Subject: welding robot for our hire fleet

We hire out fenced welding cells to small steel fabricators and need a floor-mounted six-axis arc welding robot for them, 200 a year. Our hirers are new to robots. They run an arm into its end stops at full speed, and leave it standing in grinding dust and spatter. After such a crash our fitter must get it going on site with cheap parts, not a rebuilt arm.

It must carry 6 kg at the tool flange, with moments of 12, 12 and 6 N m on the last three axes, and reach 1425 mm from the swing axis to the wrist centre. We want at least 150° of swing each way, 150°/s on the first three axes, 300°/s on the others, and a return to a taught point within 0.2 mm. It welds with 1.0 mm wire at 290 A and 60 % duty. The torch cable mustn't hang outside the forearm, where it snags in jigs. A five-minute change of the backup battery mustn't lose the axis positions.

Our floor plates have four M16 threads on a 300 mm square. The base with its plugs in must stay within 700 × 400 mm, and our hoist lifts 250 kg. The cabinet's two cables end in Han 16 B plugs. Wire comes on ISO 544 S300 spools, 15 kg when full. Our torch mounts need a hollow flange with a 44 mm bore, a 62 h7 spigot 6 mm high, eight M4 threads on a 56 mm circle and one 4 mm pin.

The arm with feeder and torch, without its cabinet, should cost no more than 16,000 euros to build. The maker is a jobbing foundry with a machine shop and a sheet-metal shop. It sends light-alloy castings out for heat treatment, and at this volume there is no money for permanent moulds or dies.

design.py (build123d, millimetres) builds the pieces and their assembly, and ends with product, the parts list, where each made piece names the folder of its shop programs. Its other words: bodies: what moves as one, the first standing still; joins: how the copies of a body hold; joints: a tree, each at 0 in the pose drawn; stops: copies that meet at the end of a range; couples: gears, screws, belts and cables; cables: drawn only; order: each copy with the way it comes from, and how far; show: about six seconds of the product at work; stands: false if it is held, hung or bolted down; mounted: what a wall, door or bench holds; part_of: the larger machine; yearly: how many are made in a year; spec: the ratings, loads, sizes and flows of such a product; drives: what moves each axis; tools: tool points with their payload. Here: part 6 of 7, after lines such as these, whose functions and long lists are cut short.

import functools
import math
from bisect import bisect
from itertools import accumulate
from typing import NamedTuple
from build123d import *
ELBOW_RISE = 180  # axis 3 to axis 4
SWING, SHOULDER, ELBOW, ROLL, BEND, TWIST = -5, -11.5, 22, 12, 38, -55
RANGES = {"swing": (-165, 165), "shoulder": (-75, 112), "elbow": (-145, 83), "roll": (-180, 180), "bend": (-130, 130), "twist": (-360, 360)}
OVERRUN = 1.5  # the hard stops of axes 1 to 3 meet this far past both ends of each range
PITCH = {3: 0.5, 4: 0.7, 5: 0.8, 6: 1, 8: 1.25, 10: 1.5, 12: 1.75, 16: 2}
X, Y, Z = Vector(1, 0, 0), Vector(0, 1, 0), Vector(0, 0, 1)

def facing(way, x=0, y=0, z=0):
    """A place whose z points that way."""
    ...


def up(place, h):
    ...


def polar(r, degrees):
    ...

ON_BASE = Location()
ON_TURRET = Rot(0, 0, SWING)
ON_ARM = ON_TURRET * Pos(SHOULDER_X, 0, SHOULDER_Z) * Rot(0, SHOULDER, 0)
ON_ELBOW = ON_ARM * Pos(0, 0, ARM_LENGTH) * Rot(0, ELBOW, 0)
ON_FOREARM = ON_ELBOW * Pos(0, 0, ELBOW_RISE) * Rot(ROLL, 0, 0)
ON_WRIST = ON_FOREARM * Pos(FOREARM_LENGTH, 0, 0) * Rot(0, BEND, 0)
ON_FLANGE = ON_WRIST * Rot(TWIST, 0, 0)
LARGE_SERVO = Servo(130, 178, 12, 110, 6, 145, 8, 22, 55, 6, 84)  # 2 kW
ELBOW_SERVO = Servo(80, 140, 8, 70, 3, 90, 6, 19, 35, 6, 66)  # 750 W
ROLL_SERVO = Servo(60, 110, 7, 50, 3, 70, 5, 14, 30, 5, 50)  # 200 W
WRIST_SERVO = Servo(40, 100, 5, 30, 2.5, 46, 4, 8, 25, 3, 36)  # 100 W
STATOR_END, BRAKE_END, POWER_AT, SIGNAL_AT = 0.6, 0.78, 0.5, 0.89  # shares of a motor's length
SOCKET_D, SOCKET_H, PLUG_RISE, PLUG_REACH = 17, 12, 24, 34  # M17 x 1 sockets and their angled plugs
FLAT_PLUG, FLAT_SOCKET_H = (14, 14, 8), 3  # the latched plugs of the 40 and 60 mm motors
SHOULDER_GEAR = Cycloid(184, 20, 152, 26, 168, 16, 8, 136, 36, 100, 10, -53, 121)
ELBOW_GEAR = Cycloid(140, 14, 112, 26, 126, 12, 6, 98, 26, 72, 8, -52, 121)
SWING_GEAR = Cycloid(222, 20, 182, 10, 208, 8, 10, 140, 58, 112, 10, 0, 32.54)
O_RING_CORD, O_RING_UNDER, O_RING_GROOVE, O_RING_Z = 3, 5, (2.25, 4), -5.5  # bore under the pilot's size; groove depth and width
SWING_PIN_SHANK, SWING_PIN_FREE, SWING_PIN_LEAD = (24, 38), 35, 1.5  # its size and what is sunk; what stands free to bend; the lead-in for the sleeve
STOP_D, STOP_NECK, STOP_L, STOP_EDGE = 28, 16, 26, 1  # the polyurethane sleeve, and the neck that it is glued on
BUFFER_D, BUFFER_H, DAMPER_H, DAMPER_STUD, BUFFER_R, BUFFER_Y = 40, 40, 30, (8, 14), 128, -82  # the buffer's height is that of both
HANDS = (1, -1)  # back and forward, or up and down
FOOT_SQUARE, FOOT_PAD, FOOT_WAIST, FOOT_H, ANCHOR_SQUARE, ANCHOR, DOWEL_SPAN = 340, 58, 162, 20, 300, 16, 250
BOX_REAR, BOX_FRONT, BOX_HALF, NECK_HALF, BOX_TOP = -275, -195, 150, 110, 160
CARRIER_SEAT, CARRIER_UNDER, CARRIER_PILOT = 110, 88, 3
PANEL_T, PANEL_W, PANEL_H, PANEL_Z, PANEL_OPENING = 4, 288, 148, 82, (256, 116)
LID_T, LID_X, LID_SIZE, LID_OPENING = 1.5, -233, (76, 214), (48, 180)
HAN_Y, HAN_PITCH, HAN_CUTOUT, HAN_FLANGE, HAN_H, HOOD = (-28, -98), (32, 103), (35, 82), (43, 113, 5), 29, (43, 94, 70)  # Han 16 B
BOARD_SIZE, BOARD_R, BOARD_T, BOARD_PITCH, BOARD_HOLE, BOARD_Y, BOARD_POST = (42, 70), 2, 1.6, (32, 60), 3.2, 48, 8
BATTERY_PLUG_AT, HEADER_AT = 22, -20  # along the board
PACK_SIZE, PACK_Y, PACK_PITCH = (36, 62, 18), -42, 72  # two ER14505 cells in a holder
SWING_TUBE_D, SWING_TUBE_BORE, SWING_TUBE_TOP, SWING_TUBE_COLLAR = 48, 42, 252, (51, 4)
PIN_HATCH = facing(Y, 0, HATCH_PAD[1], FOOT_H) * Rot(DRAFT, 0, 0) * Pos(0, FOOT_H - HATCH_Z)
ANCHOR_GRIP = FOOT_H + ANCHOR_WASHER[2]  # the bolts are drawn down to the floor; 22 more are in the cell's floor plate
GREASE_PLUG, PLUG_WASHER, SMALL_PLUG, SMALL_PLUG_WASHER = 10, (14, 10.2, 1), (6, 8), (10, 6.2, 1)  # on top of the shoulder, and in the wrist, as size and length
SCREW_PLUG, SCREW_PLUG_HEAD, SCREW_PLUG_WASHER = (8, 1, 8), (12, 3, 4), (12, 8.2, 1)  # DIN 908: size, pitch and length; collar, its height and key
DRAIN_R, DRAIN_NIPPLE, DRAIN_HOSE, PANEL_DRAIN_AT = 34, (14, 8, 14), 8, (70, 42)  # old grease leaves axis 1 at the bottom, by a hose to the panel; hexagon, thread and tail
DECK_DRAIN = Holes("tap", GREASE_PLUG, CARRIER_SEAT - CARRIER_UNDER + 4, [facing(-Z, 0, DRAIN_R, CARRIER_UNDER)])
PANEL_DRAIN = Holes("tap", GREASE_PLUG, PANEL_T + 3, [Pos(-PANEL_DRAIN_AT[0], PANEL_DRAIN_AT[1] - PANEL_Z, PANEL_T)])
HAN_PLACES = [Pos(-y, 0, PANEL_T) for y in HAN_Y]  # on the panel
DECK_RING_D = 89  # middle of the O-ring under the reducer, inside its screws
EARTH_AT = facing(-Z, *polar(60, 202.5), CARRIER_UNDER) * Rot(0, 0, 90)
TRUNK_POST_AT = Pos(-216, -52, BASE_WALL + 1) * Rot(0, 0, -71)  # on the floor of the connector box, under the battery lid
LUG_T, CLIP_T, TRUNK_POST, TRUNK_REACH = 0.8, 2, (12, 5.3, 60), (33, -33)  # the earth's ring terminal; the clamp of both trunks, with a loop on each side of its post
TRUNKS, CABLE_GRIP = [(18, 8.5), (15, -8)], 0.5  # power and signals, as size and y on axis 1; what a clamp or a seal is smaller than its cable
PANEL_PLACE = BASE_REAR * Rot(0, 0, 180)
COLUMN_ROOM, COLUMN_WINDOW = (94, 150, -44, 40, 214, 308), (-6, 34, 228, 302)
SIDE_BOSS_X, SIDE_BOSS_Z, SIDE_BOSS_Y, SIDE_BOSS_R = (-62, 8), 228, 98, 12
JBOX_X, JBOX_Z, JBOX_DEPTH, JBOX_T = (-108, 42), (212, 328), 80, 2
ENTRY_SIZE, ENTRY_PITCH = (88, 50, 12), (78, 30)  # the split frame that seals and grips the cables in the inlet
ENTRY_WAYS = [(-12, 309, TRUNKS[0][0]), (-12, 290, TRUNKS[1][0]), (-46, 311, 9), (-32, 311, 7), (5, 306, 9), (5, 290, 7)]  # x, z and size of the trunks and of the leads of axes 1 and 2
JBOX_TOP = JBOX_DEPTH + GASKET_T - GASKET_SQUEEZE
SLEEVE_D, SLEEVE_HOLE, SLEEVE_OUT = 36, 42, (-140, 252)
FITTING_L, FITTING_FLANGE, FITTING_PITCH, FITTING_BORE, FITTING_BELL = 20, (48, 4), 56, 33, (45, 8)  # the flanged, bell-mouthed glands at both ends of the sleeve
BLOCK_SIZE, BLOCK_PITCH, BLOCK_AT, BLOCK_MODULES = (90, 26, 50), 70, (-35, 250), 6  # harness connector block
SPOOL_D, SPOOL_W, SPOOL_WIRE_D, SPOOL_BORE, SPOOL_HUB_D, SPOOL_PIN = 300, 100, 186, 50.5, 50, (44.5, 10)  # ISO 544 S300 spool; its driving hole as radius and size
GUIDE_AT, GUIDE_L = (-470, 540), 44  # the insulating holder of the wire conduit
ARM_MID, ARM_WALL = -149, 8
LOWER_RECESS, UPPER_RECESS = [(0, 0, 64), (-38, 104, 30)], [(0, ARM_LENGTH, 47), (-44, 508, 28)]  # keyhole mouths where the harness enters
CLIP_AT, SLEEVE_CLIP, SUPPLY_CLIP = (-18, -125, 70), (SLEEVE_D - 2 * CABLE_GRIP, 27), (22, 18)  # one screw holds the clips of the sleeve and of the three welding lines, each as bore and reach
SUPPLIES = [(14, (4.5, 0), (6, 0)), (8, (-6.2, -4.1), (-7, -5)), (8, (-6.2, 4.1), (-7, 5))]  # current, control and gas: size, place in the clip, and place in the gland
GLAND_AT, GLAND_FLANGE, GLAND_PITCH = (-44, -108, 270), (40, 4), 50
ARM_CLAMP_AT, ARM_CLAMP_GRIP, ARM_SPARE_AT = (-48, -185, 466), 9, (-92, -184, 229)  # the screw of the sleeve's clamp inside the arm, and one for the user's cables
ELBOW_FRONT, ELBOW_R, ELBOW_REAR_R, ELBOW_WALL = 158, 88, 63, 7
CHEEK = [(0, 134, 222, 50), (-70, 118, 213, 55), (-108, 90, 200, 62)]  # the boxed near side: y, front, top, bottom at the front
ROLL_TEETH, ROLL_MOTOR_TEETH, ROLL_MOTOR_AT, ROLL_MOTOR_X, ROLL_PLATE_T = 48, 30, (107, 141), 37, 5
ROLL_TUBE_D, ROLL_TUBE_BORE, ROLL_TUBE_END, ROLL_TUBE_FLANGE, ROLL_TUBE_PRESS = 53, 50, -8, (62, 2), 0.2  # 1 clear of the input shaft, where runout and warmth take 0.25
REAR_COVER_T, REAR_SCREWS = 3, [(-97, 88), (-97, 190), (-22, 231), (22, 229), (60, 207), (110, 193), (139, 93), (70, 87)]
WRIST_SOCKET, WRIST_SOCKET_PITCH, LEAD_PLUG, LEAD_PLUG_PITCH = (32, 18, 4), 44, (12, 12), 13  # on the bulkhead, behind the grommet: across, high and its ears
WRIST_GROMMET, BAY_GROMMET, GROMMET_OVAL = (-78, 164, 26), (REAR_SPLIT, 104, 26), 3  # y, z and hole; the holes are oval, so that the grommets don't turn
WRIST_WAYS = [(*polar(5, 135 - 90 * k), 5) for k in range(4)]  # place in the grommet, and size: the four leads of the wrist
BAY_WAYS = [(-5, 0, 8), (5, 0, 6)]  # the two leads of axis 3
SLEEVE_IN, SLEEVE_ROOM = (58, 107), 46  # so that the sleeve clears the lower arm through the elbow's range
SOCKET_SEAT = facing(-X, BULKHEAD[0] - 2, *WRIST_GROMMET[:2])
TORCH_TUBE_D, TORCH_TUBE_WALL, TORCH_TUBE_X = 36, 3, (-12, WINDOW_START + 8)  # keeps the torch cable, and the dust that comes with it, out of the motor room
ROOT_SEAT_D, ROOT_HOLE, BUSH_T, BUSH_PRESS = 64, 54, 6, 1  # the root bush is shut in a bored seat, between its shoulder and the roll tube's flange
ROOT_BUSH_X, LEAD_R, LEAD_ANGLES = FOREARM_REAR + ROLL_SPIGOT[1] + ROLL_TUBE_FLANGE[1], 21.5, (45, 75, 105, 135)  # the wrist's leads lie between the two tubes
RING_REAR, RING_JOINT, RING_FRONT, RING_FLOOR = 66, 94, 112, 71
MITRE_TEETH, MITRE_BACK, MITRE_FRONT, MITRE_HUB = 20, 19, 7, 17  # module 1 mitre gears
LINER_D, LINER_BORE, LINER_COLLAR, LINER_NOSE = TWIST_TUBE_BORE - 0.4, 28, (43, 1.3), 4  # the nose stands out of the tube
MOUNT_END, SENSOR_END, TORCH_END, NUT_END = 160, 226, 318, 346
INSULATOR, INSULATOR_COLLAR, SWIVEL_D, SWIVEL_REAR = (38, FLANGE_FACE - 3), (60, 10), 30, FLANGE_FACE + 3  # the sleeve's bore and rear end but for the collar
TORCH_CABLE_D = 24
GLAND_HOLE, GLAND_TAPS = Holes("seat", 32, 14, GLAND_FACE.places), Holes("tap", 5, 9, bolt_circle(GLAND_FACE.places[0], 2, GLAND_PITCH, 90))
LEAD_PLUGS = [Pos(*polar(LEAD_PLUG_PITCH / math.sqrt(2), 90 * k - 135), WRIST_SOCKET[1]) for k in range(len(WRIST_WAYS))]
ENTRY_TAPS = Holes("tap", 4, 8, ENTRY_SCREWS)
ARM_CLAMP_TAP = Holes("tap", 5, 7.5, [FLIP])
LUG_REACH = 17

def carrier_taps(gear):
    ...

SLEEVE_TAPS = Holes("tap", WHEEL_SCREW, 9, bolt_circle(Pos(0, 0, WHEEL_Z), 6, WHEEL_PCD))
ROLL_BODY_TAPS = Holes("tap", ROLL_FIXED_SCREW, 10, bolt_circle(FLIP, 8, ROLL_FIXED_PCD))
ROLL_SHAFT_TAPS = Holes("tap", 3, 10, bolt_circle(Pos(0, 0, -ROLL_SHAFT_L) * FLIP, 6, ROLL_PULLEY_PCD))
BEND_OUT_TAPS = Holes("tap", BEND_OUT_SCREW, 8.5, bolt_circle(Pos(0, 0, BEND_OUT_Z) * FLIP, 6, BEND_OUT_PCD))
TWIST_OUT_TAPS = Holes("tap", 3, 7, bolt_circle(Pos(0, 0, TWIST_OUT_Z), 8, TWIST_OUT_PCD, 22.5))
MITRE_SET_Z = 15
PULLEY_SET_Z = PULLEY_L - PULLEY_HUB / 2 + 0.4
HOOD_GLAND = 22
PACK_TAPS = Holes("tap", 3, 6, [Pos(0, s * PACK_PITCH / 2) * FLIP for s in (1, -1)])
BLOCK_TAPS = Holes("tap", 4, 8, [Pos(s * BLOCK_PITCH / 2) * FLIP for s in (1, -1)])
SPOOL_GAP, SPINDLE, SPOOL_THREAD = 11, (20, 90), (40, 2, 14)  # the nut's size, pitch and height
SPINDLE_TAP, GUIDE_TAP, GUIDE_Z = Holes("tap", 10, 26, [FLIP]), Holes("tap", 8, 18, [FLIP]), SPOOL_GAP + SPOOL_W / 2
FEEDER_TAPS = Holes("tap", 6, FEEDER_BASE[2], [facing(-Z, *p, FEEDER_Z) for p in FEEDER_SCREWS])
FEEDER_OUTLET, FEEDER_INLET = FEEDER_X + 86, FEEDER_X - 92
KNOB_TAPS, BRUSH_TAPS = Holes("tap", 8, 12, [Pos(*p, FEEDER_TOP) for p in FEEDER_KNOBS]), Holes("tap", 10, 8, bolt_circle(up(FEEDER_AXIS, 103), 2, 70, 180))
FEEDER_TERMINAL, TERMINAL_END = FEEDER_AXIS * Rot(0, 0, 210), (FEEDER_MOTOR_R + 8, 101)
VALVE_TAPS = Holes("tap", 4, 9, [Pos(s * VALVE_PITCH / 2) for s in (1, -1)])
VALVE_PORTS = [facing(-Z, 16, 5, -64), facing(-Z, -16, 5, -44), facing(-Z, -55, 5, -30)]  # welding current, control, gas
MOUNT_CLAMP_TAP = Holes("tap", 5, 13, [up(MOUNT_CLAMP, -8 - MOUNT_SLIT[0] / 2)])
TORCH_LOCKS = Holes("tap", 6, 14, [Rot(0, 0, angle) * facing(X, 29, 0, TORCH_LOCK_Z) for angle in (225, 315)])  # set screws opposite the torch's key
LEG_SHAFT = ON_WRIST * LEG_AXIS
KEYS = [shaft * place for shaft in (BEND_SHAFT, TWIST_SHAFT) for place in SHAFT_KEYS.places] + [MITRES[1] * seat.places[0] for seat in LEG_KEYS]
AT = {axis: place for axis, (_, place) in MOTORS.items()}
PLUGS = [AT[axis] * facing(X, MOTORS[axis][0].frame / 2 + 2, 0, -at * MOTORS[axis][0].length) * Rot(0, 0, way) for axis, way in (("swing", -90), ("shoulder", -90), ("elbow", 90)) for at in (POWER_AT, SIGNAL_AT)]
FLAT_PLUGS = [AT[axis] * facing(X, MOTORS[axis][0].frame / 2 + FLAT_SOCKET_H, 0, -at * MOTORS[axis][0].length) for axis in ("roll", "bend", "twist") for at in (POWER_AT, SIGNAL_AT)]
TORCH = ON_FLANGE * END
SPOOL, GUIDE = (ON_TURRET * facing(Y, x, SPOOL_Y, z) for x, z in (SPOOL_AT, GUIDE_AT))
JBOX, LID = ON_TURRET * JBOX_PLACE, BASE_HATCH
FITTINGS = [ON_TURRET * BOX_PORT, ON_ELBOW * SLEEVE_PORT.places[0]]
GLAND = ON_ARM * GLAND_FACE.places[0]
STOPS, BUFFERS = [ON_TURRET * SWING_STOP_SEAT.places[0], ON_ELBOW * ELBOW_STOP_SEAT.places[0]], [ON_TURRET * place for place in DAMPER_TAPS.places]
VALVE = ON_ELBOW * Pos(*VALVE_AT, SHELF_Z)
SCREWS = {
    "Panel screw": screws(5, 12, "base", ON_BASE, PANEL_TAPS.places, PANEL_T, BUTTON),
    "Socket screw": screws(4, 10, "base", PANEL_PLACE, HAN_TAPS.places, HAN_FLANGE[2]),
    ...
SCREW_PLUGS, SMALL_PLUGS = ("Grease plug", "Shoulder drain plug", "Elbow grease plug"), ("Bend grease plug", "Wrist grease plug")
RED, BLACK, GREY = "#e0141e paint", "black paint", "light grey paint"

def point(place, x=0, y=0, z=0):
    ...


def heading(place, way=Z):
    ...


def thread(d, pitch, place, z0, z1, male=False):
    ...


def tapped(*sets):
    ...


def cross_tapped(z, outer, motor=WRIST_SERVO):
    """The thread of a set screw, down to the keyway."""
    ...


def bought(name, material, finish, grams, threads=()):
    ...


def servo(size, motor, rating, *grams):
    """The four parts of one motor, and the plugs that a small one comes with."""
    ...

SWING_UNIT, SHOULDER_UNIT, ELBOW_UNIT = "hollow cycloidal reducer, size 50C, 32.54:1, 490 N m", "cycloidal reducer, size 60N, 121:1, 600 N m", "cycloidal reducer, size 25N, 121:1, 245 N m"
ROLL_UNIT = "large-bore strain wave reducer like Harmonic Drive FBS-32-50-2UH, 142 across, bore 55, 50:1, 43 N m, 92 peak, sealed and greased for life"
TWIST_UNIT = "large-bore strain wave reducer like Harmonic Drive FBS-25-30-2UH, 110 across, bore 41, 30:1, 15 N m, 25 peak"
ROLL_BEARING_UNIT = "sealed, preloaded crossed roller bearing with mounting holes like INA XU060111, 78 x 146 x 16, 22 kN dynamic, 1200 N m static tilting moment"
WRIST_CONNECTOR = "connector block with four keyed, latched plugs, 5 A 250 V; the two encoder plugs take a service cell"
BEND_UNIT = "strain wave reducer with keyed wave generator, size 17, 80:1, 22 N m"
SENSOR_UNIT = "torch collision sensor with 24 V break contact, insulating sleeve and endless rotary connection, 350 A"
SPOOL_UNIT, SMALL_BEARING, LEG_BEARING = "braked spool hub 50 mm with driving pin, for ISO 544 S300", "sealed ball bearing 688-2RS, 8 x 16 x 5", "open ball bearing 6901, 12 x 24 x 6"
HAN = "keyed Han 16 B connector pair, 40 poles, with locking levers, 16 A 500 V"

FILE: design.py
FEEDER, TORCH_UNIT, WIRE = "four-roll wire feeder with 24 V 80 W motor", "air-cooled robot MIG torch 350 A, 35 degree neck", "spool of 1.0 mm welding wire, ISO 544 S300, partly used"
BOUGHT = {
    **servo("Large", LARGE_SERVO, "2 kW, 6.4 N m, 130 mm frame", 4500, 1300, 350, 1450),
    **servo("Elbow", ELBOW_SERVO, "750 W, 2.4 N m, 80 mm frame", 1800, 650, 200, 550),
    **servo("Roll", ROLL_SERVO, "200 W, 0.64 N m, 60 mm frame", 680, 320, 110, 190, 6),
    **servo("Wrist", WRIST_SERVO, "100 W, 0.32 N m, 40 mm frame", 370, 120, 60, 80, 6),
    "Swing case": bought(SWING_UNIT, "steel", "steel", 5200), "Swing carrier": bought(SWING_UNIT, "steel", "steel", 7200, tapped(carrier_taps(SWING_GEAR))), "Swing sleeve": bought(SWING_UNIT, "steel", "steel", 900, tapped(SLEEVE_TAPS)),
    "Shoulder case": bought(SHOULDER_UNIT, "steel", RED, 2900), "Shoulder carrier": bought(SHOULDER_UNIT, "steel", RED, 5700, tapped(carrier_taps(SHOULDER_GEAR))), "Shoulder input gear": bought(SHOULDER_UNIT, "steel", "steel", 230),
    "Elbow case": bought(ELBOW_UNIT, "steel", RED, 1400), "Elbow carrier": bought(ELBOW_UNIT, "steel", RED, 2300, tapped(carrier_taps(ELBOW_GEAR))), "Elbow input gear": bought(ELBOW_UNIT, "steel", "steel", 160),
    "Roll body": bought(ROLL_UNIT, "steel", "steel", 1200, tapped(ROLL_BODY_TAPS)), "Roll output": bought(ROLL_UNIT, "steel", "steel", 1450), "Roll generator": bought(ROLL_UNIT, "steel", "steel", 600, tapped(ROLL_SHAFT_TAPS)),
    "Roll bearing inner": bought(ROLL_BEARING_UNIT, "steel", "steel", 600), "Roll bearing outer": bought(ROLL_BEARING_UNIT, "steel", "steel", 700),
    "Wrist socket": bought(WRIST_CONNECTOR, "PA6", "black plastic", 24), "Lead plug": bought(WRIST_CONNECTOR, "PA6", "black plastic", 4),
    "Window bush": bought("grommet with two lips, bore 35, for a 44 hole in an 8 mm wall", "rubber NBR", "black rubber", 13),
    "Bend body": bought(BEND_UNIT, "steel", "steel", 340), "Bend output": bought(BEND_UNIT, "steel", "steel", 170, tapped(BEND_OUT_TAPS)), "Bend generator": bought(BEND_UNIT, "steel", "steel", 70),
    "Twist body": bought(TWIST_UNIT, "steel", RED, 480), "Twist output": bought(TWIST_UNIT, "steel", "blackened steel", 340, tapped(TWIST_OUT_TAPS)), "Twist generator": bought(TWIST_UNIT, "steel", "steel", 260),
    **{f"{axis} O-ring": {"bought": f"ORING {gear.pilot - O_RING_UNDER}x{O_RING_CORD}"} for axis, gear in (("Swing", SWING_GEAR), ("Shoulder", SHOULDER_GEAR), ("Elbow", ELBOW_GEAR))},
    "Tube seal": bought("shaft seal DIN 3760 A 48 x 62 x 8", "rubber NBR", "black rubber", 16), "Input seal": bought("shaft seal DIN 3760 A 35 x 47 x 7", "rubber FKM", "black rubber", 10),
    "Twist seal": bought("sealing ring G 38 x 48 x 4", "rubber NBR", "black rubber", 5), "Cross seal": bought("sealing ring G 10 x 14 x 3", "rubber NBR", "black rubber", 0.5),
    "Bore cap": bought("rubber-coated end cap VK 37 x 7", "rubber NBR", "black rubber", 9), "Knuckle cap": bought("rubber-coated end cap VK 32 x 5", "rubber NBR", RED, 6),
    "Deck O-ring": {"bought": f"ORING {DECK_RING_D - O_RING_CORD}x{O_RING_CORD}"}, "Plug washer": bought("sealing washer DIN 7603 A 10 x 14", "copper", "copper", 0.6),
    "Screw plug washer": bought("sealing washer DIN 7603 A 8 x 12", "copper", "copper", 0.5), "Small plug washer": bought("sealing washer DIN 7603 A 6 x 10", "copper", "copper", 0.4),
    **{name: bought("screw plug DIN 908 M8 x 1 with collar and hexagon socket", "steel", "zinc steel", 5, [thread(*SCREW_PLUG[:2], Location(), 0, -SCREW_PLUG[2], True)]) for name in SCREW_PLUGS},
    "Sleeve bearing inner": bought("ball bearing 6812, 60 x 78 x 10", "steel", "steel", 40), "Sleeve bearing outer": bought("ball bearing 6812, 60 x 78 x 10", "steel", "steel", 65),
    "Trunnion bearing inner": bought("sealed ball bearing 6809-2RS, 45 x 58 x 7", "steel", "steel", 15), "Trunnion bearing outer": bought("sealed ball bearing 6809-2RS, 45 x 58 x 7", "steel", "steel", 25),
    "Cross bearing inner": bought(SMALL_BEARING, "steel", "steel", 1.3), "Cross bearing outer": bought(SMALL_BEARING, "steel", "steel", 2.5),
    "Leg bearing inner": bought(LEG_BEARING, "steel", "steel", 3), "Leg bearing outer": bought(LEG_BEARING, "steel", "steel", 7),
    "Circlip": {**bought("circlip DIN 472 24 x 1.2", "spring steel", "blackened steel", 1), "flexible": True},
    "Mitre gear": bought("hardened mitre gear, module 1, 20 teeth, keyed", "steel", "steel", 16, cross_tapped(MITRE_SET_Z, MITRE_HUB)), "Key": bought("parallel key DIN 6885 A 3 x 3 x 8", "steel", "steel", 0.5),
    "Roll motor pulley": bought("pulley HTD 5M, 30 teeth, 9 wide, keyed", "aluminium", "aluminium", 55, cross_tapped(PULLEY_SET_Z, ROLL_SERVO.shaft + 12, ROLL_SERVO)),
    "Wrist pulley": bought("pulley HTD 5M, 20 teeth, 9 wide, keyed", "aluminium", "aluminium", 27, cross_tapped(PULLEY_SET_Z, WRIST_SERVO.shaft + 12)),
    "Roll belt": bought("toothed belt HTD 425-5M-9", "rubber CR", "black rubber", 15), "Bend belt": bought("toothed belt HTD 740-5M-9", "rubber CR", "black rubber", 26), "Twist belt": bought("toothed belt HTD 850-5M-9", "rubber CR", "black rubber", 30),
    "Anchor bolt": {**bought("hexagon anchor bolt M16, class 8.8", "steel", "zinc steel", 100, [thread(ANCHOR, PITCH[ANCHOR], Location(), 0, -ANCHOR_GRIP, True)]), "hosted": True},
    "Anchor washer": {"bought": "ISO7089 M16"},
    "Pinion washer": bought("shaft end washer 6.4 x 28 x 4", "steel", "steel", 18), "Plate dowel": {"bought": "ISO2338 4x16"},
    "Plate diamond pin": bought("hardened diamond locating pin 4 x 16, shank m6, head g6", "steel", "steel", 1.2), "Flange pin": bought("hardened diamond locating pin 4 x 10, shank m6, head g6", "steel", "steel", 0.9),
    "Large dowel": {"bought": "ISO2338 8x16"}, "Small dowel": {"bought": "ISO2338 4x10"}, "Leg washer": bought("shaft end washer 4.3 x 14 x 1.5", "steel", "steel", 2),
    "Stop pin washer": bought("heavy washer DIN 7349, 8.4 x 21 x 4", "steel", "zinc steel", 9),
    "Generator washer": bought("shaft end washer 3.2 x 12 x 1", "steel", "steel", 0.8), "Pulley spacer": bought("shim ring 8 x 10 x 1", "steel", "steel", 0.2),
    "Crash damper": bought("one-shot crash damper with aluminium honeycomb core, 40 x 30, 21 kN over 19 mm, M8 stud", "aluminium", RED, 45, [thread(DAMPER_STUD[0], PITCH[DAMPER_STUD[0]], Location(), 0, -DAMPER_STUD[1], True)]),
    "Buffer": bought("polyurethane buffer pad 40 x 10, 90 Shore A", "polyurethane", "#c8201e plastic", 15),
    "Stop sleeve": bought("polyurethane buffer sleeve 28 x 16 x 26, 90 Shore A", "polyurethane", "black plastic", 13),
    **{name: bought(title, "brass", "brass", grams, [thread(GREASE_PLUG, PITCH[GREASE_PLUG], Location(), 0, -DRAIN_NIPPLE[1], True)])
       for name, title, grams in (("Drain nipple", "hose nipple M10 for an 8 mm hose", 14), ("Drain outlet", "bulkhead hose nipple M10 with screw cap", 22))},
    "Base socket": bought(HAN, "aluminium", GREY, 240), "Base plug": bought(HAN, "aluminium", GREY, 320),
    "Motor plug": bought("angled keyed M17 motor plug, 20 A 630 V", "zinc", "black plastic", 55, [thread(SOCKET_D, 1, Location(), 0, SOCKET_H - 2)]),
    "Connector block": bought("frame of six keyed plug modules, 16 A 400 V", "PA6", "black plastic", 135, tapped(BLOCK_TAPS)),
    "Battery pack": bought("encoder battery 3.6 V, two ER14505 cells with fuse in a holder", "ABS", "black plastic", 62, tapped(PACK_TAPS)),
    "Board post": bought("hexagon spacer M3 x 8", "brass", "brass", 1, [thread(3, PITCH[3], Location(), 0, BOARD_POST)]),
    "Box post": bought("hexagon spacer M4 x 80", "brass", "brass", 20, [thread(4, PITCH[4], Location(), 0, JBOX_TOP - JBOX_T)]),
    "Sleeve fitting": bought("flanged gland with bell mouth for a 36 mm fabric sleeve", "PA6", "black plastic", 22), "Fitting nut": bought("hexagon nut ISO 4032 M5", "steel", "zinc steel", 1, [thread(5, PITCH[5], Location(), 0, 4.7)]),
    "Entry frame": bought("split cable entry frame with six strain-relieving inserts, IP54", "PA6", "black plastic", 60, tapped(ENTRY_TAPS)),
    "Harness clip": bought("rubber-lined cable clamp DIN 3016, 35 x 15", "steel", "black rubber", 19), "Supply clip": bought("rubber-lined cable clamp DIN 3016, 22 x 15", "steel", "black rubber", 13),
    "Supply gland": bought("split flanged cable gland with a three-way insert, 14, 8 and 8 mm", "PA6", "black plastic", 16),
    "Sleeve clamp": bought("rubber-lined pipe clamp 35 mm with M5 foot", "steel", "black rubber", 35, tapped(ARM_CLAMP_TAP)),
    "Trunk clip": bought("rubber-lined twin cable clamp for 18 and 15 mm", "steel", "black rubber", 28), "Trunk post": bought("spacer sleeve 12 x 5.3 x 60", "steel", "zinc steel", 43),
    "Earth lug": bought("ring terminal DIN 46234 5-2.5", "copper", "copper", 1),
    "Rear grommet": bought("slit four-way grommet for a 26 x 29 hole in 3 mm sheet", "rubber EPDM", "black rubber", 6), "Bay grommet": bought("slit two-way grommet for a 26 x 29 hole in 3 mm sheet", "rubber EPDM", "black rubber", 6),
    "Insulating bush": bought("insulating shoulder bush M6, 9 x 11, collar 19", "phenolic laminate", "#6b4226 plastic", 2), "Feeder washer": bought("heavy washer DIN 7349 6.4 x 17 x 3", "steel", "zinc steel", 4.5),
    "Spool spacer": bought("spacer sleeve 24 x 9 x 70", "steel", "zinc steel", 214), "Conduit holder": bought("insulating wire conduit holder with inlet nipple, M8", "PA6", "black plastic", 35, tapped(GUIDE_TAP)),
    "Spool spindle": bought(SPOOL_UNIT, "aluminium", "aluminium", 90, tapped(SPINDLE_TAP)),
    "Spool hub": bought(SPOOL_UNIT, "PA6", "black plastic", 250, [thread(*SPOOL_THREAD[:2], Location(), SPOOL_GAP + SPOOL_W + SPOOL_THREAD[2], SPOOL_GAP + SPOOL_W - 1, True)]),
    "Spool nut": bought("spool hub nut M40 x 2", "PA6", "black plastic", 35, [thread(*SPOOL_THREAD[:2], Location(), 0, SPOOL_THREAD[2])]),
    "Spool": bought(WIRE, "PS", "clear", 600), "Welding wire": bought(WIRE, "steel", "steel", 2000),
    "Wire feeder": bought(FEEDER, "aluminium", "aluminium", 4300, tapped(FEEDER_TAPS, KNOB_TAPS, BRUSH_TAPS)), "Feeder terminal cap": bought(FEEDER, "PA6", "black plastic", 4),
    "Feeder knob": bought("roll pressure knob M8", "PA6", "black plastic", 30, [thread(8, PITCH[8], Location(), 0, -10, True)]), "Feeder brush cap": bought("brush cap M10", "PA6", "black plastic", 2, [thread(10, PITCH[10], Location(), 0, -6, True)]),
    "Feeder valve": bought("gas solenoid valve 24 V 5 W with terminal block", "PA6", "black plastic", 190, tapped(VALVE_TAPS)),
    "Sensor mount": bought("clamping flange adapter for the collision sensor", "aluminium", "aluminium", 240, tapped(MOUNT_CLAMP_TAP)),
    "Collision sensor": bought(SENSOR_UNIT, "aluminium", "chrome", 560, tapped(TORCH_LOCKS)), "Insulating sleeve": bought(SENSOR_UNIT, "phenolic laminate", "#6b4226 plastic", 45),
    "Rotary connection": bought(SENSOR_UNIT, "brass", "brass", 150),
    "Torch body": bought(TORCH_UNIT, "aluminium", "aluminium", 460), "Torch sleeve": bought(TORCH_UNIT, "PA6", "black plastic", 70), "Torch neck": bought(TORCH_UNIT, "copper", "black plastic", 230),
    "Neck nut": bought(TORCH_UNIT, "copper", "copper", 70), "Contact tip": bought(TORCH_UNIT, "copper", "copper", 12), "Gas nozzle": bought(TORCH_UNIT, "copper", "copper", 65),
}
PAINTED_OVER = ("Shoulder case screw", "Elbow case screw", "Lower hub screw", "Upper hub screw", "Twist body screw")


def copies(*names):
    """Every copy of a set of screws, "Name*4" for four copies, and "Name" for the first or only one."""
    out = []
    for name in names:
        stem, _, count = name.partition("*")
        out += [name] if name[-1].isdigit() and not count else [f"{stem}-{k + 1}" for k in range(int(count or 0) or (len(SCREWS[stem].places) if stem in SCREWS else 1))]
    return out


def motor_case(size, number=1):
    return [f"{size} {part}-{number}" for part in ("stator", "brake", "encoder")]


BODIES = {
    "base": ["Base"],
    "turret": ["Turret", "Swing case", "Swing O-ring", "Sleeve bearing outer", "Tube seal", *motor_case("Large"), *motor_case("Large", 2), "Motor plug*4", "Crash damper*2", "Buffer*2", "Stop pin-1", "Stop pin washer-2", "Stop sleeve-1",
               "Junction box", "Junction cover", "Box gasket", "Box post*4", "Connector block", "Sleeve fitting-1", "Fitting nut*2", "Entry frame", "Spool spacer*2", "Spool bracket", "Spool spindle", "Conduit holder",
               "Shoulder case", "Shoulder O-ring", "Input seal-1", "Plug washer", "Screw plug washer*3"],
    "spool": ["Spool hub", "Spool nut", "Spool", "Welding wire"],
    "swing wheel": ["Swing sleeve", "Swing wheel", "Sleeve bearing inner"],
    "swing rotor": ["Large rotor-1", "Swing pinion", "Pinion washer"],
    "shoulder rotor": ["Large rotor-2", "Shoulder input gear"],
    "lower arm": ["Lower arm", "Shoulder carrier", "Elbow carrier", "Large dowel-2", "Large dowel-3", "Bore cap*2", "Harness clip", "Supply clip", "Sleeve clamp", "Supply gland"],
    "elbow": ["Elbow housing", "Elbow case", "Elbow O-ring", "Input seal-2", "Screw plug washer-4", "Screw plug washer-5", *motor_case("Elbow"), "Motor plug-5", "Motor plug-6", "Elbow stop pin", "Stop pin washer-1", "Stop sleeve-2", "Zero plate-1", "Feeder terminal cap", "Sleeve fitting-2", "Mouth felt", "Roll bearing inner", "Roll body", *motor_case("Roll"), "Roll plug*2",
              "Roll motor plate", "Roll belt", "Rear cover", "Bay cover", "Rear felt", "Wrist socket", "Lead plug*4", "Rear grommet", "Bay grommet", "Feeder bracket", "Feeder pad", "Insulating bush*4", "Feeder washer*4", "Wire feeder", "Feeder knob*2", "Feeder brush cap*2", "Feeder valve"],
    "elbow rotor": ["Elbow rotor", "Elbow input gear"],
    "roll input": ["Roll generator", "Roll pulley"],
    "roll rotor": ["Roll rotor", "Roll motor pulley"],
    "forearm": ["Forearm", "Zero plate-2", "Zero plate-3", "Roll output", "Roll drum", "Roll bearing outer", "Roll tube", "Small dowel-1", "Near cover", "Far cover", "Torch tube", "Root bush", "Window bush", *motor_case("Wrist"), *motor_case("Wrist", 2), "Wrist plug*4", "Wrist motor plate*2", "Bend belt", "Twist belt",
                "Bend body", "Bend cap", "Small plug washer*2", "Cross seal-1", "Cross bearing outer*2", "Trunnion bearing outer"],
    "bend rotor": ["Wrist rotor-1", "Wrist pulley-1"],
    "bend input": ["Cross shaft-1", "Key*2", "Pulley spacer-1", "Wrist pulley-2", "Bend generator", "Generator washer", "Cross bearing inner*2"],
    "twist rotor": ["Wrist rotor-2", "Wrist pulley-3"],
    "wrist": ["Wrist housing", "Knuckle cap", "Small plug washer-3", "Small plug washer-4", "Bend output", "Small dowel-2", "Trunnion", "Cross seal-2", "Trunnion bearing inner", "Cross bearing outer-3", "Cross bearing outer-4", "Leg bearing outer*2", "Circlip", "Twist seal", "Plate dowel", "Plate diamond pin", "Wrist plate", "Twist body"],
    "twist input": ["Cross shaft-2", "Key-3", "Key-4", "Pulley spacer-2", "Wrist pulley-4", "Mitre gear-1", "Cross bearing inner-3", "Cross bearing inner-4"],
    "twist pinion": ["Leg shaft", "Key-5", "Key-6", "Mitre gear-2", "Twist pinion", "Leg washer", "Leg bearing inner*2"],
    "twist wheel": ["Twist generator", "Twist wheel"],
    "flange": ["Tool flange", "Twist output", "Small dowel-3", "Twist tube", "Twist liner", "Flange pin", "Sensor mount", "Insulating sleeve", "Collision sensor", "Torch body", "Torch sleeve", "Torch neck", "Neck nut", "Contact tip", "Gas nozzle"],
    "swivel": ["Rotary connection"],
}
POSE = dict(zip(RANGES, (SWING, SHOULDER, ELBOW, ROLL, BEND, TWIST)))


def hinge(name, on, moves, place, way=Z):
    travel = {"range": [end - POSE[name] for end in RANGES[name]]} if name in RANGES else {}
    return {"name": name, "type": "hinge", "on": on, "moves": moves, "at": point(place), "axis": heading(place, way), **travel}


def shaft(name, on, place, way=Z):
    return hinge(name, on, name, place, way)


def stops(joint, *pairs):
    """Both hard stops of an axis, each with the two copies that meet."""
    return [{"joint": joint, "at": end - hand * OVERRUN - POSE[joint], "between": list(pair)} for end, hand, pair in zip(RANGES[joint], HANDS, pairs)]


def geared(follows, drive, ratio, follower, driver, **more):
    return {"follows": follows, "drive": drive, "ratio": ratio, "between": [follower, driver], **more}


def drive(joint, size, number, rated, peak, speed, **more):
    return {"joint": joint, "by": [f"{size} stator-{number}", f"{size} rotor-{number}"], "rated": rated, "peak": peak, "speed": speed, "brake": True, **more}


# ---------------------------------------------------------------- Cables, as (body, x, y, z) in that link's frame, each with its direction
FRAMES = {"base": ON_BASE, "turret": ON_TURRET, "lower arm": ON_ARM, "elbow": ON_ELBOW, "forearm": ON_FOREARM, "wrist": ON_WRIST, "flange": ON_FLANGE, "swivel": ON_FLANGE}


def via(body, *stations):
    """Stations of a cable on one link; the direction at each is given after its place."""
    return [[body, point(FRAMES[body], *s[:3]), heading(FRAMES[body], Vector(s[3:]).normalized())] for s in stations]


def port(body, place, way=Z):
    return [[body, point(place), heading(place, way)]]


def cable(d, *runs, finish="black rubber"):
    return {"d": d, "finish": finish, "through": [station for run in runs for station in run]}


def plug_lead(body, k):
    return port(body, PLUGS[k] * Pos(0, PLUG_REACH, PLUG_RISE), Y)


def gland(k):
    return port("base", up(PANEL_PLACE * HAN_PLACES[k], HAN_H + HOOD[2] + HOOD_GLAND))


SOCKET_BACK, BLOCK_TOP, BOX_INSIDE = BOX_REAR + 10, BLOCK_AT[1] + BLOCK_SIZE[1] / 2, -SIDE_BOSS_Y - JBOX_T
BOARD_FACE = BOX_TOP - BOARD_POST - BOARD_T
IN_SLEEVE_CLIP = (CLIP_AT[0] - SLEEVE_CLIP[1], CLIP_AT[1] - CLIP_T - SLEEVE_CLIP[0] / 2, CLIP_AT[2])
IN_SUPPLY_CLIP = (CLIP_AT[0] + SUPPLY_CLIP[1], CLIP_AT[1] - 2 * CLIP_T - SUPPLY_CLIP[0] / 2, CLIP_AT[2])
BESIDE_GLAND = (-80, ARM_MID, GLAND_AT[2])  # where the sleeve passes the welding lines' way out
PORT_WAYS = [(-3, -9), (6, -3), (-12, 7), (-6, 13), (-13, 1), (-6, 6), (-10, -5), (1, 3)]  # as the leads of axis 3, of the wrist and of axis 4 leave the sleeve in the elbow
CHANNEL_X = 43  # the way across the elbow, behind the bulkhead


def into_box(k):
    """Square through the entry frame of the junction box."""
    x, z, _ = ENTRY_WAYS[k]
    return via("turret", (x, ENTRY_SIZE[2] - SIDE_BOSS_Y, z, 0, -1, 0), (x, BOX_INSIDE, z, 0, -1, 0))


def to_block(k):
    x, z, _ = ENTRY_WAYS[k]
    return via("turret", (x, BOX_INSIDE - (z - BLOCK_TOP), BLOCK_TOP, 0, 0, -1))


def trunk(k):
    """From a base socket through the clamp beside it, in a slack bow under the deck, up the liner on axis 1, and into the junction box."""
    (d, y), (x, z, _), rise = TRUNKS[k], ENTRY_WAYS[k], 64
    level, bend = CARRIER_UNDER - SWING_TUBE_COLLAR[1] - rise, 3.4 * d
    return cable(d, via("base", (SOCKET_BACK, HAN_Y[k], PANEL_Z, 1, 0, 0)), port("base", TRUNK_POST_AT * Pos(-TRUNK_REACH[k], 0, TRUNK_POST[2] + CLIP_T + (d - CABLE_GRIP) / 2), Y),
                 via("base", (-rise, y, level, 1, 0, 0), (-0.29 * rise, y, level + 0.29 * rise, 1, 0, 1), (0, y, level + rise, 0, 0, 1)),
                 via("turret", (0, y, z - bend, 0, 0, 1), (0.1 * x, y - 0.29 * bend, z - 0.29 * bend, -0.1, -1, 1), (0.6 * x, y - bend, z, -0.2, -1, 0)), into_box(k))


def motor_lead(k, *stations):
    """From a plug of axis 1 or 2 to the junction box's block."""
    return cable(ENTRY_WAYS[2 + k][2], plug_lead("turret", k), via("turret", *stations), into_box(2 + k), to_block(2 + k))

def supply(k):
    """From the floor, where it lies with slack for the swing, through its clip in the lower hub and the arm's gland, and in a free loop to the feeder."""
    (d, (u, v), (p, q)), (x, y, z), (gx, gy, gz) = SUPPLIES[k], IN_SUPPLY_CLIP, GLAND_AT
    wall, bend, out = gy - GLAND_HOLE.depth + 2, 50 - q, 52
    return cable(d, via("base", (470 - 34 * k, -150 - 30 * k, d / 2, -1, 0, 0), (352 - 26 * k, -172 - 14 * k, 46, -0.6, -0.1, 0.8)),
                 via("lower arm", (42 + 2 * u, -214 + 2 * v, -44, -0.5, 0.1, 1), (x + u, y + v, z, -0.05, 0, 1), (gx + p + 2, wall - bend, gz - q - bend, -0.1, 0, 1),
                     *((gx + p, wall - bend * math.cos(a), gz - q - bend + bend * math.sin(a), 0, math.sin(a), math.cos(a)) for a in (math.pi / 6, math.pi / 3, math.pi / 2)),
                     *((gx - out + (out + p) * math.cos(a), gy + GLAND_FLANGE[1] + (out + p) * math.sin(a), gz - q, -math.sin(a), math.cos(a), 0) for a in (0, math.pi / 4, math.pi / 2)),
                     (-262 - 1.5 * q, -46 + 1.5 * p, 390, -0.2, 0, 1)),
                 port("elbow", VALVE * VALVE_PORTS[k], -Z))


def out_of_sleeve(k):
    u, v = PORT_WAYS[k]
    return via("elbow", (SLEEVE_IN[0] + u, CHEEK[-1][0] + ELBOW_WALL, SLEEVE_IN[1] + v, -0.2, 1, 0))


def across_elbow(k, *runs):
    """From the sleeve across the elbow, and out by the grommet between its two covers."""
    (u, v, d), (y, z, _) = BAY_WAYS[k], BAY_GROMMET
    x, bend = CHANNEL_X + 0.9 * u, 3.6 * d
    return cable(d, out_of_sleeve(k), via("elbow", (x, -45, z + v, 0, 1, 0), (x, y + u - bend, z + v, 0, 1, 0), (x - 0.29 * bend, y + u - 0.29 * bend, z + v, -1, 1, 0), (x - bend, y + u, z + v, -1, 0, 0), (-12, y + u, z + v, -1, 0, 0)), *runs)


def roll_lead(k, *stations):
    """Long enough for the motor to be drawn out of its bay before it is unplugged."""
    return cable(5, out_of_sleeve(6 + k), via("elbow", (CHANNEL_X - 6 + 12 * k, -40, 124, 0, 1, 0), (CHANNEL_X - 6 + 12 * k, 40, 122, 0, 1, -0.1), *stations))


def feeder_lead(d, x, *stations, **finish):
    """From the terminal block, round the shelf's edge, to the feeder."""
    return cable(d, port("elbow", VALVE * Pos(x, 17, -12), Y), via("elbow", *stations), **finish)


def to_socket(k):
    """From the sleeve up into the wrist's socket block."""
    (x, y, z), (across, high, _) = SOCKET_SEAT.position, WRIST_SOCKET
    x, y = x - high / 2 - (5.5, 0)[k % 2], y + (-2, 8)[k // 2]
    bend = y - CHEEK[-1][0] - ELBOW_WALL
    return cable(WRIST_WAYS[k][2], out_of_sleeve(2 + k), via("elbow", (x, y, SLEEVE_IN[1] + PORT_WAYS[2 + k][1] + bend, 0, 0, 1), (x, y, z - across / 2, 0, 0, 1)), finish="white plastic")


def wrist_lead(k, plug):
    """From its plug in the elbow, out through a loop that feeds the roll, between the two tubes of axis 4, and by a service loop to the plug of a wrist motor."""
    (gy, gz, _), (u, v, d), at = WRIST_GROMMET, WRIST_WAYS[k], (ON_FOREARM.inverse() * up(FLAT_PLUGS[plug], FLAT_PLUG[2] / 2)).position
    start = 155 + 22 * k
    (ty, tz), (ny, nz), side, wind = polar(LEAD_R, start), polar(LEAD_R, LEAD_ANGLES[k]), math.copysign(1, at.Y), LEAD_ANGLES[k] - start
    helix = [(share * ROOT_BUSH_X, *polar(LEAD_R, start + share * wind), ROOT_BUSH_X, *polar(LEAD_R * math.radians(wind), start + share * wind + 90)) for share in (0.2, 0.4, 0.6, 0.8)]
    return cable(d, port("elbow", ON_ELBOW * SOCKET_SEAT * up(LEAD_PLUGS[k], LEAD_PLUG[1])),
                 via("elbow", (REAR_COVER_T, gy + u, gz + v, -1, 0, 0), (-12, gy + u, gz + v, -1, 0, 0), (-44 - v, gy + u, 138, -0.1, 0.1, -1), (-44 - v, gy + 26, 113 + u, 0, 1, 0),
                     (-40 - v, -24 - u, 142, 0.1, 0.1, 1), (-8, ty, ELBOW_RISE + tz, 1, 0, 0)),
                 via("forearm", *helix, (ROOT_BUSH_X, ny, nz, 1, 0, 0), (ROOT_BUSH_X + BUSH_T + 4, ny, nz, 1, 0, 0), (204, side * (34 + 0.7 * abs(at.Y)), 26 - 1.4 * abs(at.Y), 1, 0, 0), (250, at.Y, at.Z, 1, 0, 0),
                     (at.X - FLAT_PLUG[0] / 2, at.Y, at.Z, 1, 0, 0)), finish="white plastic")


# Electrics. The cabinet is left out: its two floor cables end at the base's plugs.
#   Motor power: six fused drives in the cabinet, 3 x 230 V each -> plug 1 -> power trunk (18 across; 1.5 and 0.75 mm2, pins of 16 A, two a phase on axes 1 and 2).
#     Axes 1 and 2: 9 A, 27 A peak; axis 3: 4.6 A, 14 A; axis 4: 1.6 A, 5 A; axes 5 and 6: 1 A, 3 A.
#   Brakes: 24 V, 3.3 A in all, from the cabinet's brake relays, one pair in each motor's power lead.
#   Encoders: 5 V, 0.15 A each, and an RS-485 pair each, from the drives -> plug 2 -> signal trunk (15 across) -> each motor's screened encoder lead.
#   Backup: 3.6 V, 0.6 mA, from the cells -> battery board (one diode, 1.5 F for ten minutes without cells, 1 k a branch) -> socket 2 -> signal trunk.
#   The trunks end at the junction box's block, one module an axis. From there each motor's two leads run to its plugs, those of axes 3 to 6 in the sleeve;
#     the four of the wrist part once more, at the socket block in the elbow. A service cell on its two encoder plugs keeps the zeros while they are out.
#   Earth: socket 1 -> ring terminal on the base, and a core in each power lead -> motor -> its link. Panel, box and covers are bonded by their screws, on masked seats.
#   Welding, from the power source: current (50 mm2, good for 365 A at 60 % duty in free air, 310 beside the other two lines; 290 are asked) and gas -> arm's gland -> terminal block and valve -> feeder -> torch cable
#     -> rotary connection -> tip and nozzle; the current returns by the work lead of the cell. 24 V, 4 A -> arm's gland -> terminal block -> valve and feeder motor.
#     The feeder's pad and bushes, the sensor's sleeve, the spool's hub and the conduit's holder insulate all this from the arm.
#   Stop circuit, 24 V in two channels: the buttons on cabinet and pendant, and the collision sensor (by its slip ring, the torch cable and the feeder's control cable),
#     open the drives' torque-off inputs and the brake relays.
# The sleeve is soft fabric, a quarter filled by eight loose leads of 8 mm and less. Its loops have a radius of 70 or more as posed, and 53 at the end of the elbow's range: 6.6 times the thickest lead.
# The welding lines' loop is 0.65 m long, and keeps a radius of 50 through that range.
# The torch cable is a wear part, and is not twisted by axes 4 and 6. It keeps a radius of three diameters up to a bend of 80, within which seams are taught; beyond that it bends tighter, for moves in the air.
CABLES = [
    cable(TRUNKS[0][0], gland(0), via("base", (-560, -66, 44, -1, -0.55, -0.3), (-710, -220, TRUNKS[0][0] / 2, -0.5, -1, 0))),
    cable(TRUNKS[1][0], gland(1), via("base", (-520, -150, 40, -0.8, -0.6, -0.35), (-610, -300, TRUNKS[1][0] / 2, -0.3, -1, 0))),
    trunk(0), trunk(1), *(cable(d, into_box(k)[1:], to_block(k)) for k, d in enumerate((13, 8))),  # their cores, out of their sleeves
    cable(4, via("base", (SOCKET_BACK, HAN_Y[0], PANEL_Z + 30, 1, 0, 0), (-165, -28, 78, 1, 0, -0.1)), port("base", EARTH_AT * Pos(0, LUG_REACH, 2.4), -Y), finish="green plastic"),
    *(cable(1.6, via("base", (LID_X + dx, PACK_Y + PACK_SIZE[1] / 2, BOX_TOP - 14, 0, 1, 0), (LID_X + dx, 14, BOARD_FACE - 12, 0, 1, 0), (LID_X + dx, BOARD_Y - BATTERY_PLUG_AT, BOARD_FACE, 0, 0, 1)), finish=f"{colour} plastic")
      for dx, colour in ((-1.25, "red"), (1.25, "black"))),
    cable(5, via("base", (LID_X, BOARD_Y - HEADER_AT, BOARD_FACE, 0, 0, -1), (LID_X, 20, PANEL_Z + 44, 0, -1, 0), (LID_X, HAN_Y[1] + 32, PANEL_Z + 30, 0, -1, -0.2), (SOCKET_BACK, HAN_Y[1], PANEL_Z + 26, -1, 0, 0))),
    cable(DRAIN_HOSE, port("base", up(DECK_DRAIN.places[0], 6)), via("base", (-34, DRAIN_R + 10, PANEL_DRAIN_AT[1], -1, 0.25, 0)), port("base", up(PANEL_PLACE * PANEL_DRAIN.places[0], -DRAIN_NIPPLE[1])), finish="white plastic"),
    motor_lead(0), motor_lead(1, (-14, -52, 356, -0.3, -0.2, -1)), motor_lead(2, (50, 20, 306, -0.3, -1, -0.1)), motor_lead(3, (50, 60, 290, -0.2, -1, -0.1)),
    cable(SLEEVE_D, via("turret", (JBOX_X[1] + FITTING_FLANGE[1], *SLEEVE_OUT, 1, 0, 0), (JBOX_X[1] + FITTING_L - FITTING_BELL[1], *SLEEVE_OUT, 1, 0, 0), (131, -172, 264, 1, -0.8, 0.65)),
          via("lower arm", (-12, -211, -96, 0.25, -0.1, 1), (-10, -198, -35, -0.15, 0.55, 1), (-29, -162, 12, -0.5, 0.65, 1), (*IN_SLEEVE_CLIP, -0.05, 0, 1), (*BESIDE_GLAND, 0, 0, 1), (ARM_CLAMP_AT[0], ARM_MID, ARM_CLAMP_AT[2], 0.1, 0, 1),
              (-41, -189, 546, 0.3, -1, 0.8), (13, -236, 601, 1, -0.1, 0.8)),
          via("elbow", (50, -199, 86, 0.35, 1, 0.75), (SLEEVE_IN[0], CHEEK[-1][0] - FITTING_L + FITTING_BELL[1], SLEEVE_IN[1], 0, 1, 0), (SLEEVE_IN[0], CHEEK[-1][0] - FITTING_FLANGE[1], SLEEVE_IN[1], 0, 1, 0))),
    cable(24, via("turret", (BLOCK_AT[0] + BLOCK_SIZE[0] / 2, *SLEEVE_OUT, 1, 0, 0), (JBOX_X[1] + FITTING_FLANGE[1], *SLEEVE_OUT, 1, 0, 0))),  # the leads of axes 3 to 6, on their way into the sleeve
    supply(0), supply(1), supply(2),
    *(across_elbow(k, [[body, at, [-c for c in way]] for body, at, way in plug_lead("elbow", 4 + k)]) for k in (0, 1)),
    roll_lead(0, (41, 72, 108, 0.3, 1, -0.15), (60, 99, 107.5, 1, 0.7, 0), (ROLL_MOTOR_X + POWER_AT * ROLL_SERVO.length - FLAT_PLUG[0] / 2, ROLL_MOTOR_AT[0], 104, 1, 0, 0)),
    roll_lead(1, (48, 68, 116, 0.5, 1, -0.3), (68, 80, 108, 1, 0, -0.25), (112, 79, 104, 1, 0, 0), (ROLL_MOTOR_X + SIGNAL_AT * ROLL_SERVO.length, ROLL_MOTOR_AT[0] - FLAT_PLUG[0] / 2, 104, 0, 1, 0)),
    *(to_socket(k) for k in range(len(WRIST_WAYS))), *(wrist_lead(k, plug) for k, plug in enumerate((4, 3, 5, 2))),
    cable(TORCH_CABLE_D, via("elbow", (FEEDER_OUTLET, 0, ELBOW_RISE, 1, 0, 0), (60, 0, ELBOW_RISE, 1, 0, 0)), via("forearm", (TORCH_TUBE_X[1], 0, 0, 1, 0, 0), (540, 0, 26, 1, 0, 0)),
          via("wrist", (RING_REAR - LINER_NOSE, 0, 0, 1, 0, 0)), via("swivel", (SWIVEL_REAR, 0, 0, 1, 0, 0))),
    feeder_lead(SUPPLIES[0][0], 16, (-152, 16, 60, 0.15, 1, 0.1), (-132, 76, 100, 0.4, 0.65, 1), (-88, 80, 162, 0.9, -0.65, 0.8), (FEEDER_OUTLET - 11, 19, ELBOW_RISE, 0, -1, 0)),  # welding current
    feeder_lead(8, 2, (-170, 8, 62, 0, 1, 0), (-160, 50, 108, 0.3, 0.2, 1), (-108, 50, 176, 1, -0.2, 0.6), (FEEDER_OUTLET - 31, 14, ELBOW_RISE, 0.2, -1, 0)),  # gas
    cable(4, port("elbow", VALVE * Pos(-22, 17, -12), Y), via("elbow", (-222, -54, 62, -1, 0, 0), (-260, -84, 98, 0, -0.6, 1)), port("elbow", ON_ELBOW * FEEDER_TERMINAL * facing(-X, TERMINAL_END[0], 0, TERMINAL_END[1])), finish="grey plastic"),  # feeder motor
    # the wire, and its conduit: 2 m of it hang in a loop, and the longest reach from holder to feeder is 1.56 m
    cable(1, port("turret", SPOOL * Pos(0, -SPOOL_WIRE_D / 2, GUIDE_Z), -X), port("turret", GUIDE * Pos(GUIDE_L / 2, 0, GUIDE_Z), -X), finish="copper"),
    cable(6, port("turret", GUIDE * Pos(-GUIDE_L / 2, 0, GUIDE_Z), -X), via("turret", (-780, 220, 370, 0, -0.1, -1), (-650, 170, 190, 1, -0.4, 0), (-530, 120, 350, -0.1, -0.1, 1), (-590, 120, 640, 0, 0, 1)),
          via("elbow", (FEEDER_INLET - 200, 70, ELBOW_RISE - 190, 0.1, -0.2, 1), (FEEDER_INLET, 0, ELBOW_RISE, 1, 0, 0)), finish="white plastic"),
    cable(4, port("flange", TORCH * Rot(0, 0, 250) * facing(X, 30, 0, MOUNT_END + 14)), port("flange", TORCH * Rot(0, 0, 250) * Pos(54, 0, MOUNT_END + 44)), port("flange", TORCH * Rot(0, 0, 250) * facing(-X, 26, 0, SENSOR_END + 10)), finish="white plastic"),
]

# ---------------------------------------------------------------- Order of assembly


def put(place, way, travel, *names):
    return {"put": copies(*names) if names[0][0] != "@" else list(names), "from": heading(place, way), "travel": travel}


def first(*names):
    return {"put": copies(*names)}


def drive_in(*kits):
    return [put(SCREWS[name].places[0], Z, SCREWS[name].length + 5, name) for name in kits]


def worked_in(how, *names):
    return {"put": copies(*names), "in_place": how}


def bench(name, *steps):
    return {"group": name, "steps": list(steps)}


def whole_motor(size, number=1):
    return [*motor_case(size, number), f"{size} rotor-{number}", *(f"{size} plug-{2 * number - k}" for k in (1, 0) if f"{size} plug" in BOUGHT)]


def keyed(*numbers):
    return [put(KEYS[k - 1], Z, 5, f"Key-{k}") for k in numbers]


def bearing(name, number=1):
    return [f"{name} inner-{number}", f"{name} outer-{number}"]


def plugged(*numbers):
    return [put(PLUGS[k - 1], Z, 15, f"Motor plug-{k}") for k in numbers]


def wrist_motor(axis, number):
    return bench(f"{axis} motor", first(*whole_motor("Wrist", number)), put(AT[axis], Z, 30, f"Wrist motor plate-{number}"), *drive_in(f"{axis.title()} motor screw"))


ORDER = [
    first("Base"), put(ON_BASE, -Z, 175, "Swing tube"), put(ON_BASE, Z, 180, "Swing liner"), put(ON_BASE, Z, 150, "Deck O-ring"), put(ON_BASE, -Z, 100, "Drain nipple"),  # the base stands on an open stand, and is reached from below
    bench("swing reducer", first("Swing case", "Swing carrier", "Swing sleeve"), put(ON_BASE, -Z, 15, "Large dowel-1"), worked_in("opened", "Swing O-ring"), put(ON_BASE, Z, 45, "Swing wheel"), *drive_in("Swing wheel screw"), put(ON_BASE, Z, 15, *bearing("Sleeve bearing"))),
    bench("turret", first("Turret"), put(ON_BASE, -Z, 70, "@swing reducer"), *drive_in("Swing case screw"), put(STOPS[0], Z, SWING_PIN_SHANK[1] + 5, "Stop pin"), put(STOPS[0], Z, STOP_L + 5, "Stop sleeve-1"),
          *({"put": copies(name), "path": [heading(ON_TURRET, way) for way in (Z * 45, Y * sum(COLUMN_WINDOW[:2]) / 2, X * 70)]} for name in ("Stop pin washer-2", "Swing stop screw"))),
    put(ON_BASE, Z, 150, "@turret"), *drive_in("Swing carrier screw"), put(ON_BASE, Z, 20, "Tube seal"),
    put(ON_BASE, -Z, 95, "Earth lug"), *({"put": copies(name), "path": [[0, 0, 20], [-110, 0, 0]]} for name in ("Trunk post", "Trunk clip")), *drive_in("Earth screw", "Trunk clip screw"),
    put(PIN_HATCH, Z, 20, "Hatch cover"), *drive_in("Hatch screw"),
    bench("swing motor", first(*whole_motor("Large")), put(ON_BASE, -Z, 55, "Swing pinion"), put(ON_BASE, -Z, 5, "Pinion washer"), *drive_in("Swing pinion screw")),
    put(ON_BASE, Z, 75, "@swing motor"), put(ON_BASE, Z, 10, "Screw plug washer*2"), *drive_in("Swing motor screw", "Grease plug"),
    # the input gears of axes 2 and 3 come with their reducers; in service they leave and return on the motor's shaft, through the seal
    bench("shoulder reducer", first("Shoulder case", "Shoulder carrier", "Shoulder input gear"), put(ON_ARM, -Y, 15, "Large dowel-2"), worked_in("opened", "Shoulder O-ring")),
    put(ON_TURRET, -Y, 60, "@shoulder reducer"), *drive_in("Shoulder case screw"), put(ON_TURRET, Y, 50, "Input seal-1"), put(ON_TURRET, Y, 40, "Screw plug washer-3"), *drive_in("Shoulder drain plug"),
    put(ON_TURRET, Y, 100, *whole_motor("Large", 2)), *drive_in("Shoulder motor screw", "Shoulder gear screw"), put(ON_TURRET, -Y, 15, "Bore cap-1"),
    put(ON_TURRET, Z, 10, "Plug washer"), *drive_in("Shoulder grease plug"), *plugged(1, 2, 3, 4),
    *(put(place, Z, 20, f"{part}-{k}") for k, place in enumerate(BUFFERS, 1) for part in ("Crash damper", "Buffer")),
    bench("junction box", first("Junction box"), put(JBOX, -Z, 10, "Entry frame"), *drive_in("Entry frame screw"), put(FITTINGS[0], Z, 10, "Sleeve fitting-1"), put(FITTINGS[0], -Z, 10, "Fitting nut*2"), *drive_in("Box fitting screw"),
          put(JBOX, Z, 85, "Box post*4", "Connector block"), *drive_in("Box wall screw")),
    bench("junction cover", first("Junction cover"), put(JBOX, -Z, 10, "Box gasket")),
    put(JBOX, Z, 20, "@junction box"), *drive_in("Box screw"), put(JBOX, Z, 10, "@junction cover"), *drive_in("Box cover screw"),
    bench("spool holder", first("Spool bracket"), put(SPOOL, Z, 10, "Spool spindle", "Spool hub"), put(SPOOL, Z, 10, "Conduit holder"), *drive_in("Spool hub screw", "Conduit holder screw")),
    put(SPOOL, Z, 20, "Spool spacer*2"), put(SPOOL, Z, 20, "@spool holder"), *drive_in("Spool bracket screw"),
    bench("lower arm", first("Lower arm"),
          {"put": copies("Sleeve clamp"), "path": [heading(ON_ARM, Z * (UPPER_RECESS[1][1] - ARM_CLAMP_AT[2])), heading(ON_ARM, Y * -70)]}, put(GLAND, Z, 20, "Supply gland"), *drive_in("Sleeve clamp screw", "Spare screw", "Gland screw")),
    put(ON_ARM, -Y, 60, "@lower arm"), *drive_in("Lower hub screw"), put(ON_ARM, -Y, 75, "Harness clip"), put(ON_ARM, -Y, 75, "Supply clip"), *drive_in("Clip screw"),
    # the wrist
    bench("leg shaft", first("Leg shaft"), put(LEG_SHAFT, -Z, 25, *bearing("Leg bearing")), put(LEG_SHAFT, Z, 30, *bearing("Leg bearing", 2)), *keyed(5, 6), put(LEG_SHAFT, -Z, 15, "Mitre gear-2"), *drive_in("Leg mitre set screw")),
    bench("twist reducer", first("Twist body", "Twist output", "Twist generator"), put(ON_WRIST, -X, 15, "Twist wheel")),
    bench("wrist", first("Wrist housing"), put(ON_WRIST, -Y, 15, "Small dowel-2"), put(ON_WRIST, -Z, 10, "Small plug washer-3", "Small plug washer-4"), *drive_in("Wrist grease plug")),
    bench("trunnion", first("Trunnion"), put(ON_WRIST, -Y, 20, *bearing("Trunnion bearing")), put(ON_WRIST, -Y, 15, "Cross seal-2"), put(ON_WRIST, -Y, 10, *bearing("Cross bearing", 3)), put(ON_WRIST, Y, 35, "Cross shaft-2"), put(ON_WRIST, Y, 30, *bearing("Cross bearing", 4)), put(ON_WRIST, Y, 25, "Pulley spacer-2"),
          *keyed(3, 4), put(ON_WRIST, -Y, 15, "Mitre gear-1"), *drive_in("Cross mitre set screw")),
    bench("bend cap", first("Bend cap"), put(ON_WRIST, Y, 15, "Cross seal-1"), put(ON_WRIST, Y, 10, *bearing("Cross bearing")), put(ON_WRIST, -Y, 35, "Cross shaft-1"), put(ON_WRIST, -Y, 30, *bearing("Cross bearing", 2)), put(ON_WRIST, -Y, 25, "Pulley spacer-1"),
          *keyed(1, 2), put(ON_WRIST, Y, 15, "Bend generator"), put(ON_WRIST, Y, 10, "Generator washer"), put(ON_WRIST, -Y, 10, "Small plug washer*2"), *drive_in("Generator screw", "Bend grease plug")),
    wrist_motor("bend", 1), wrist_motor("twist", 2),
    bench("torch tube", first("Torch tube"), put(ON_FOREARM, X, TORCH_TUBE_X[1] - ROOT_BUSH_X + 5, "Root bush")),
    bench("roll reducer", first("Roll body", "Roll output", "Roll generator"), put(ON_FOREARM, X, 15, "Small dowel-1"), put(ON_FOREARM, X, ROOT_BUSH_X - ROLL_TUBE_END + 5, "Roll tube")),
    # the wrist's belts don't pass over the flanges: each goes on, and comes off, together with its two pulleys
    bench("bend pulleys", first("Wrist pulley*2"), worked_in("wound", "Bend belt")),
    bench("twist pulleys", first("Wrist pulley-3", "Wrist pulley-4"), worked_in("wound", "Twist belt")),
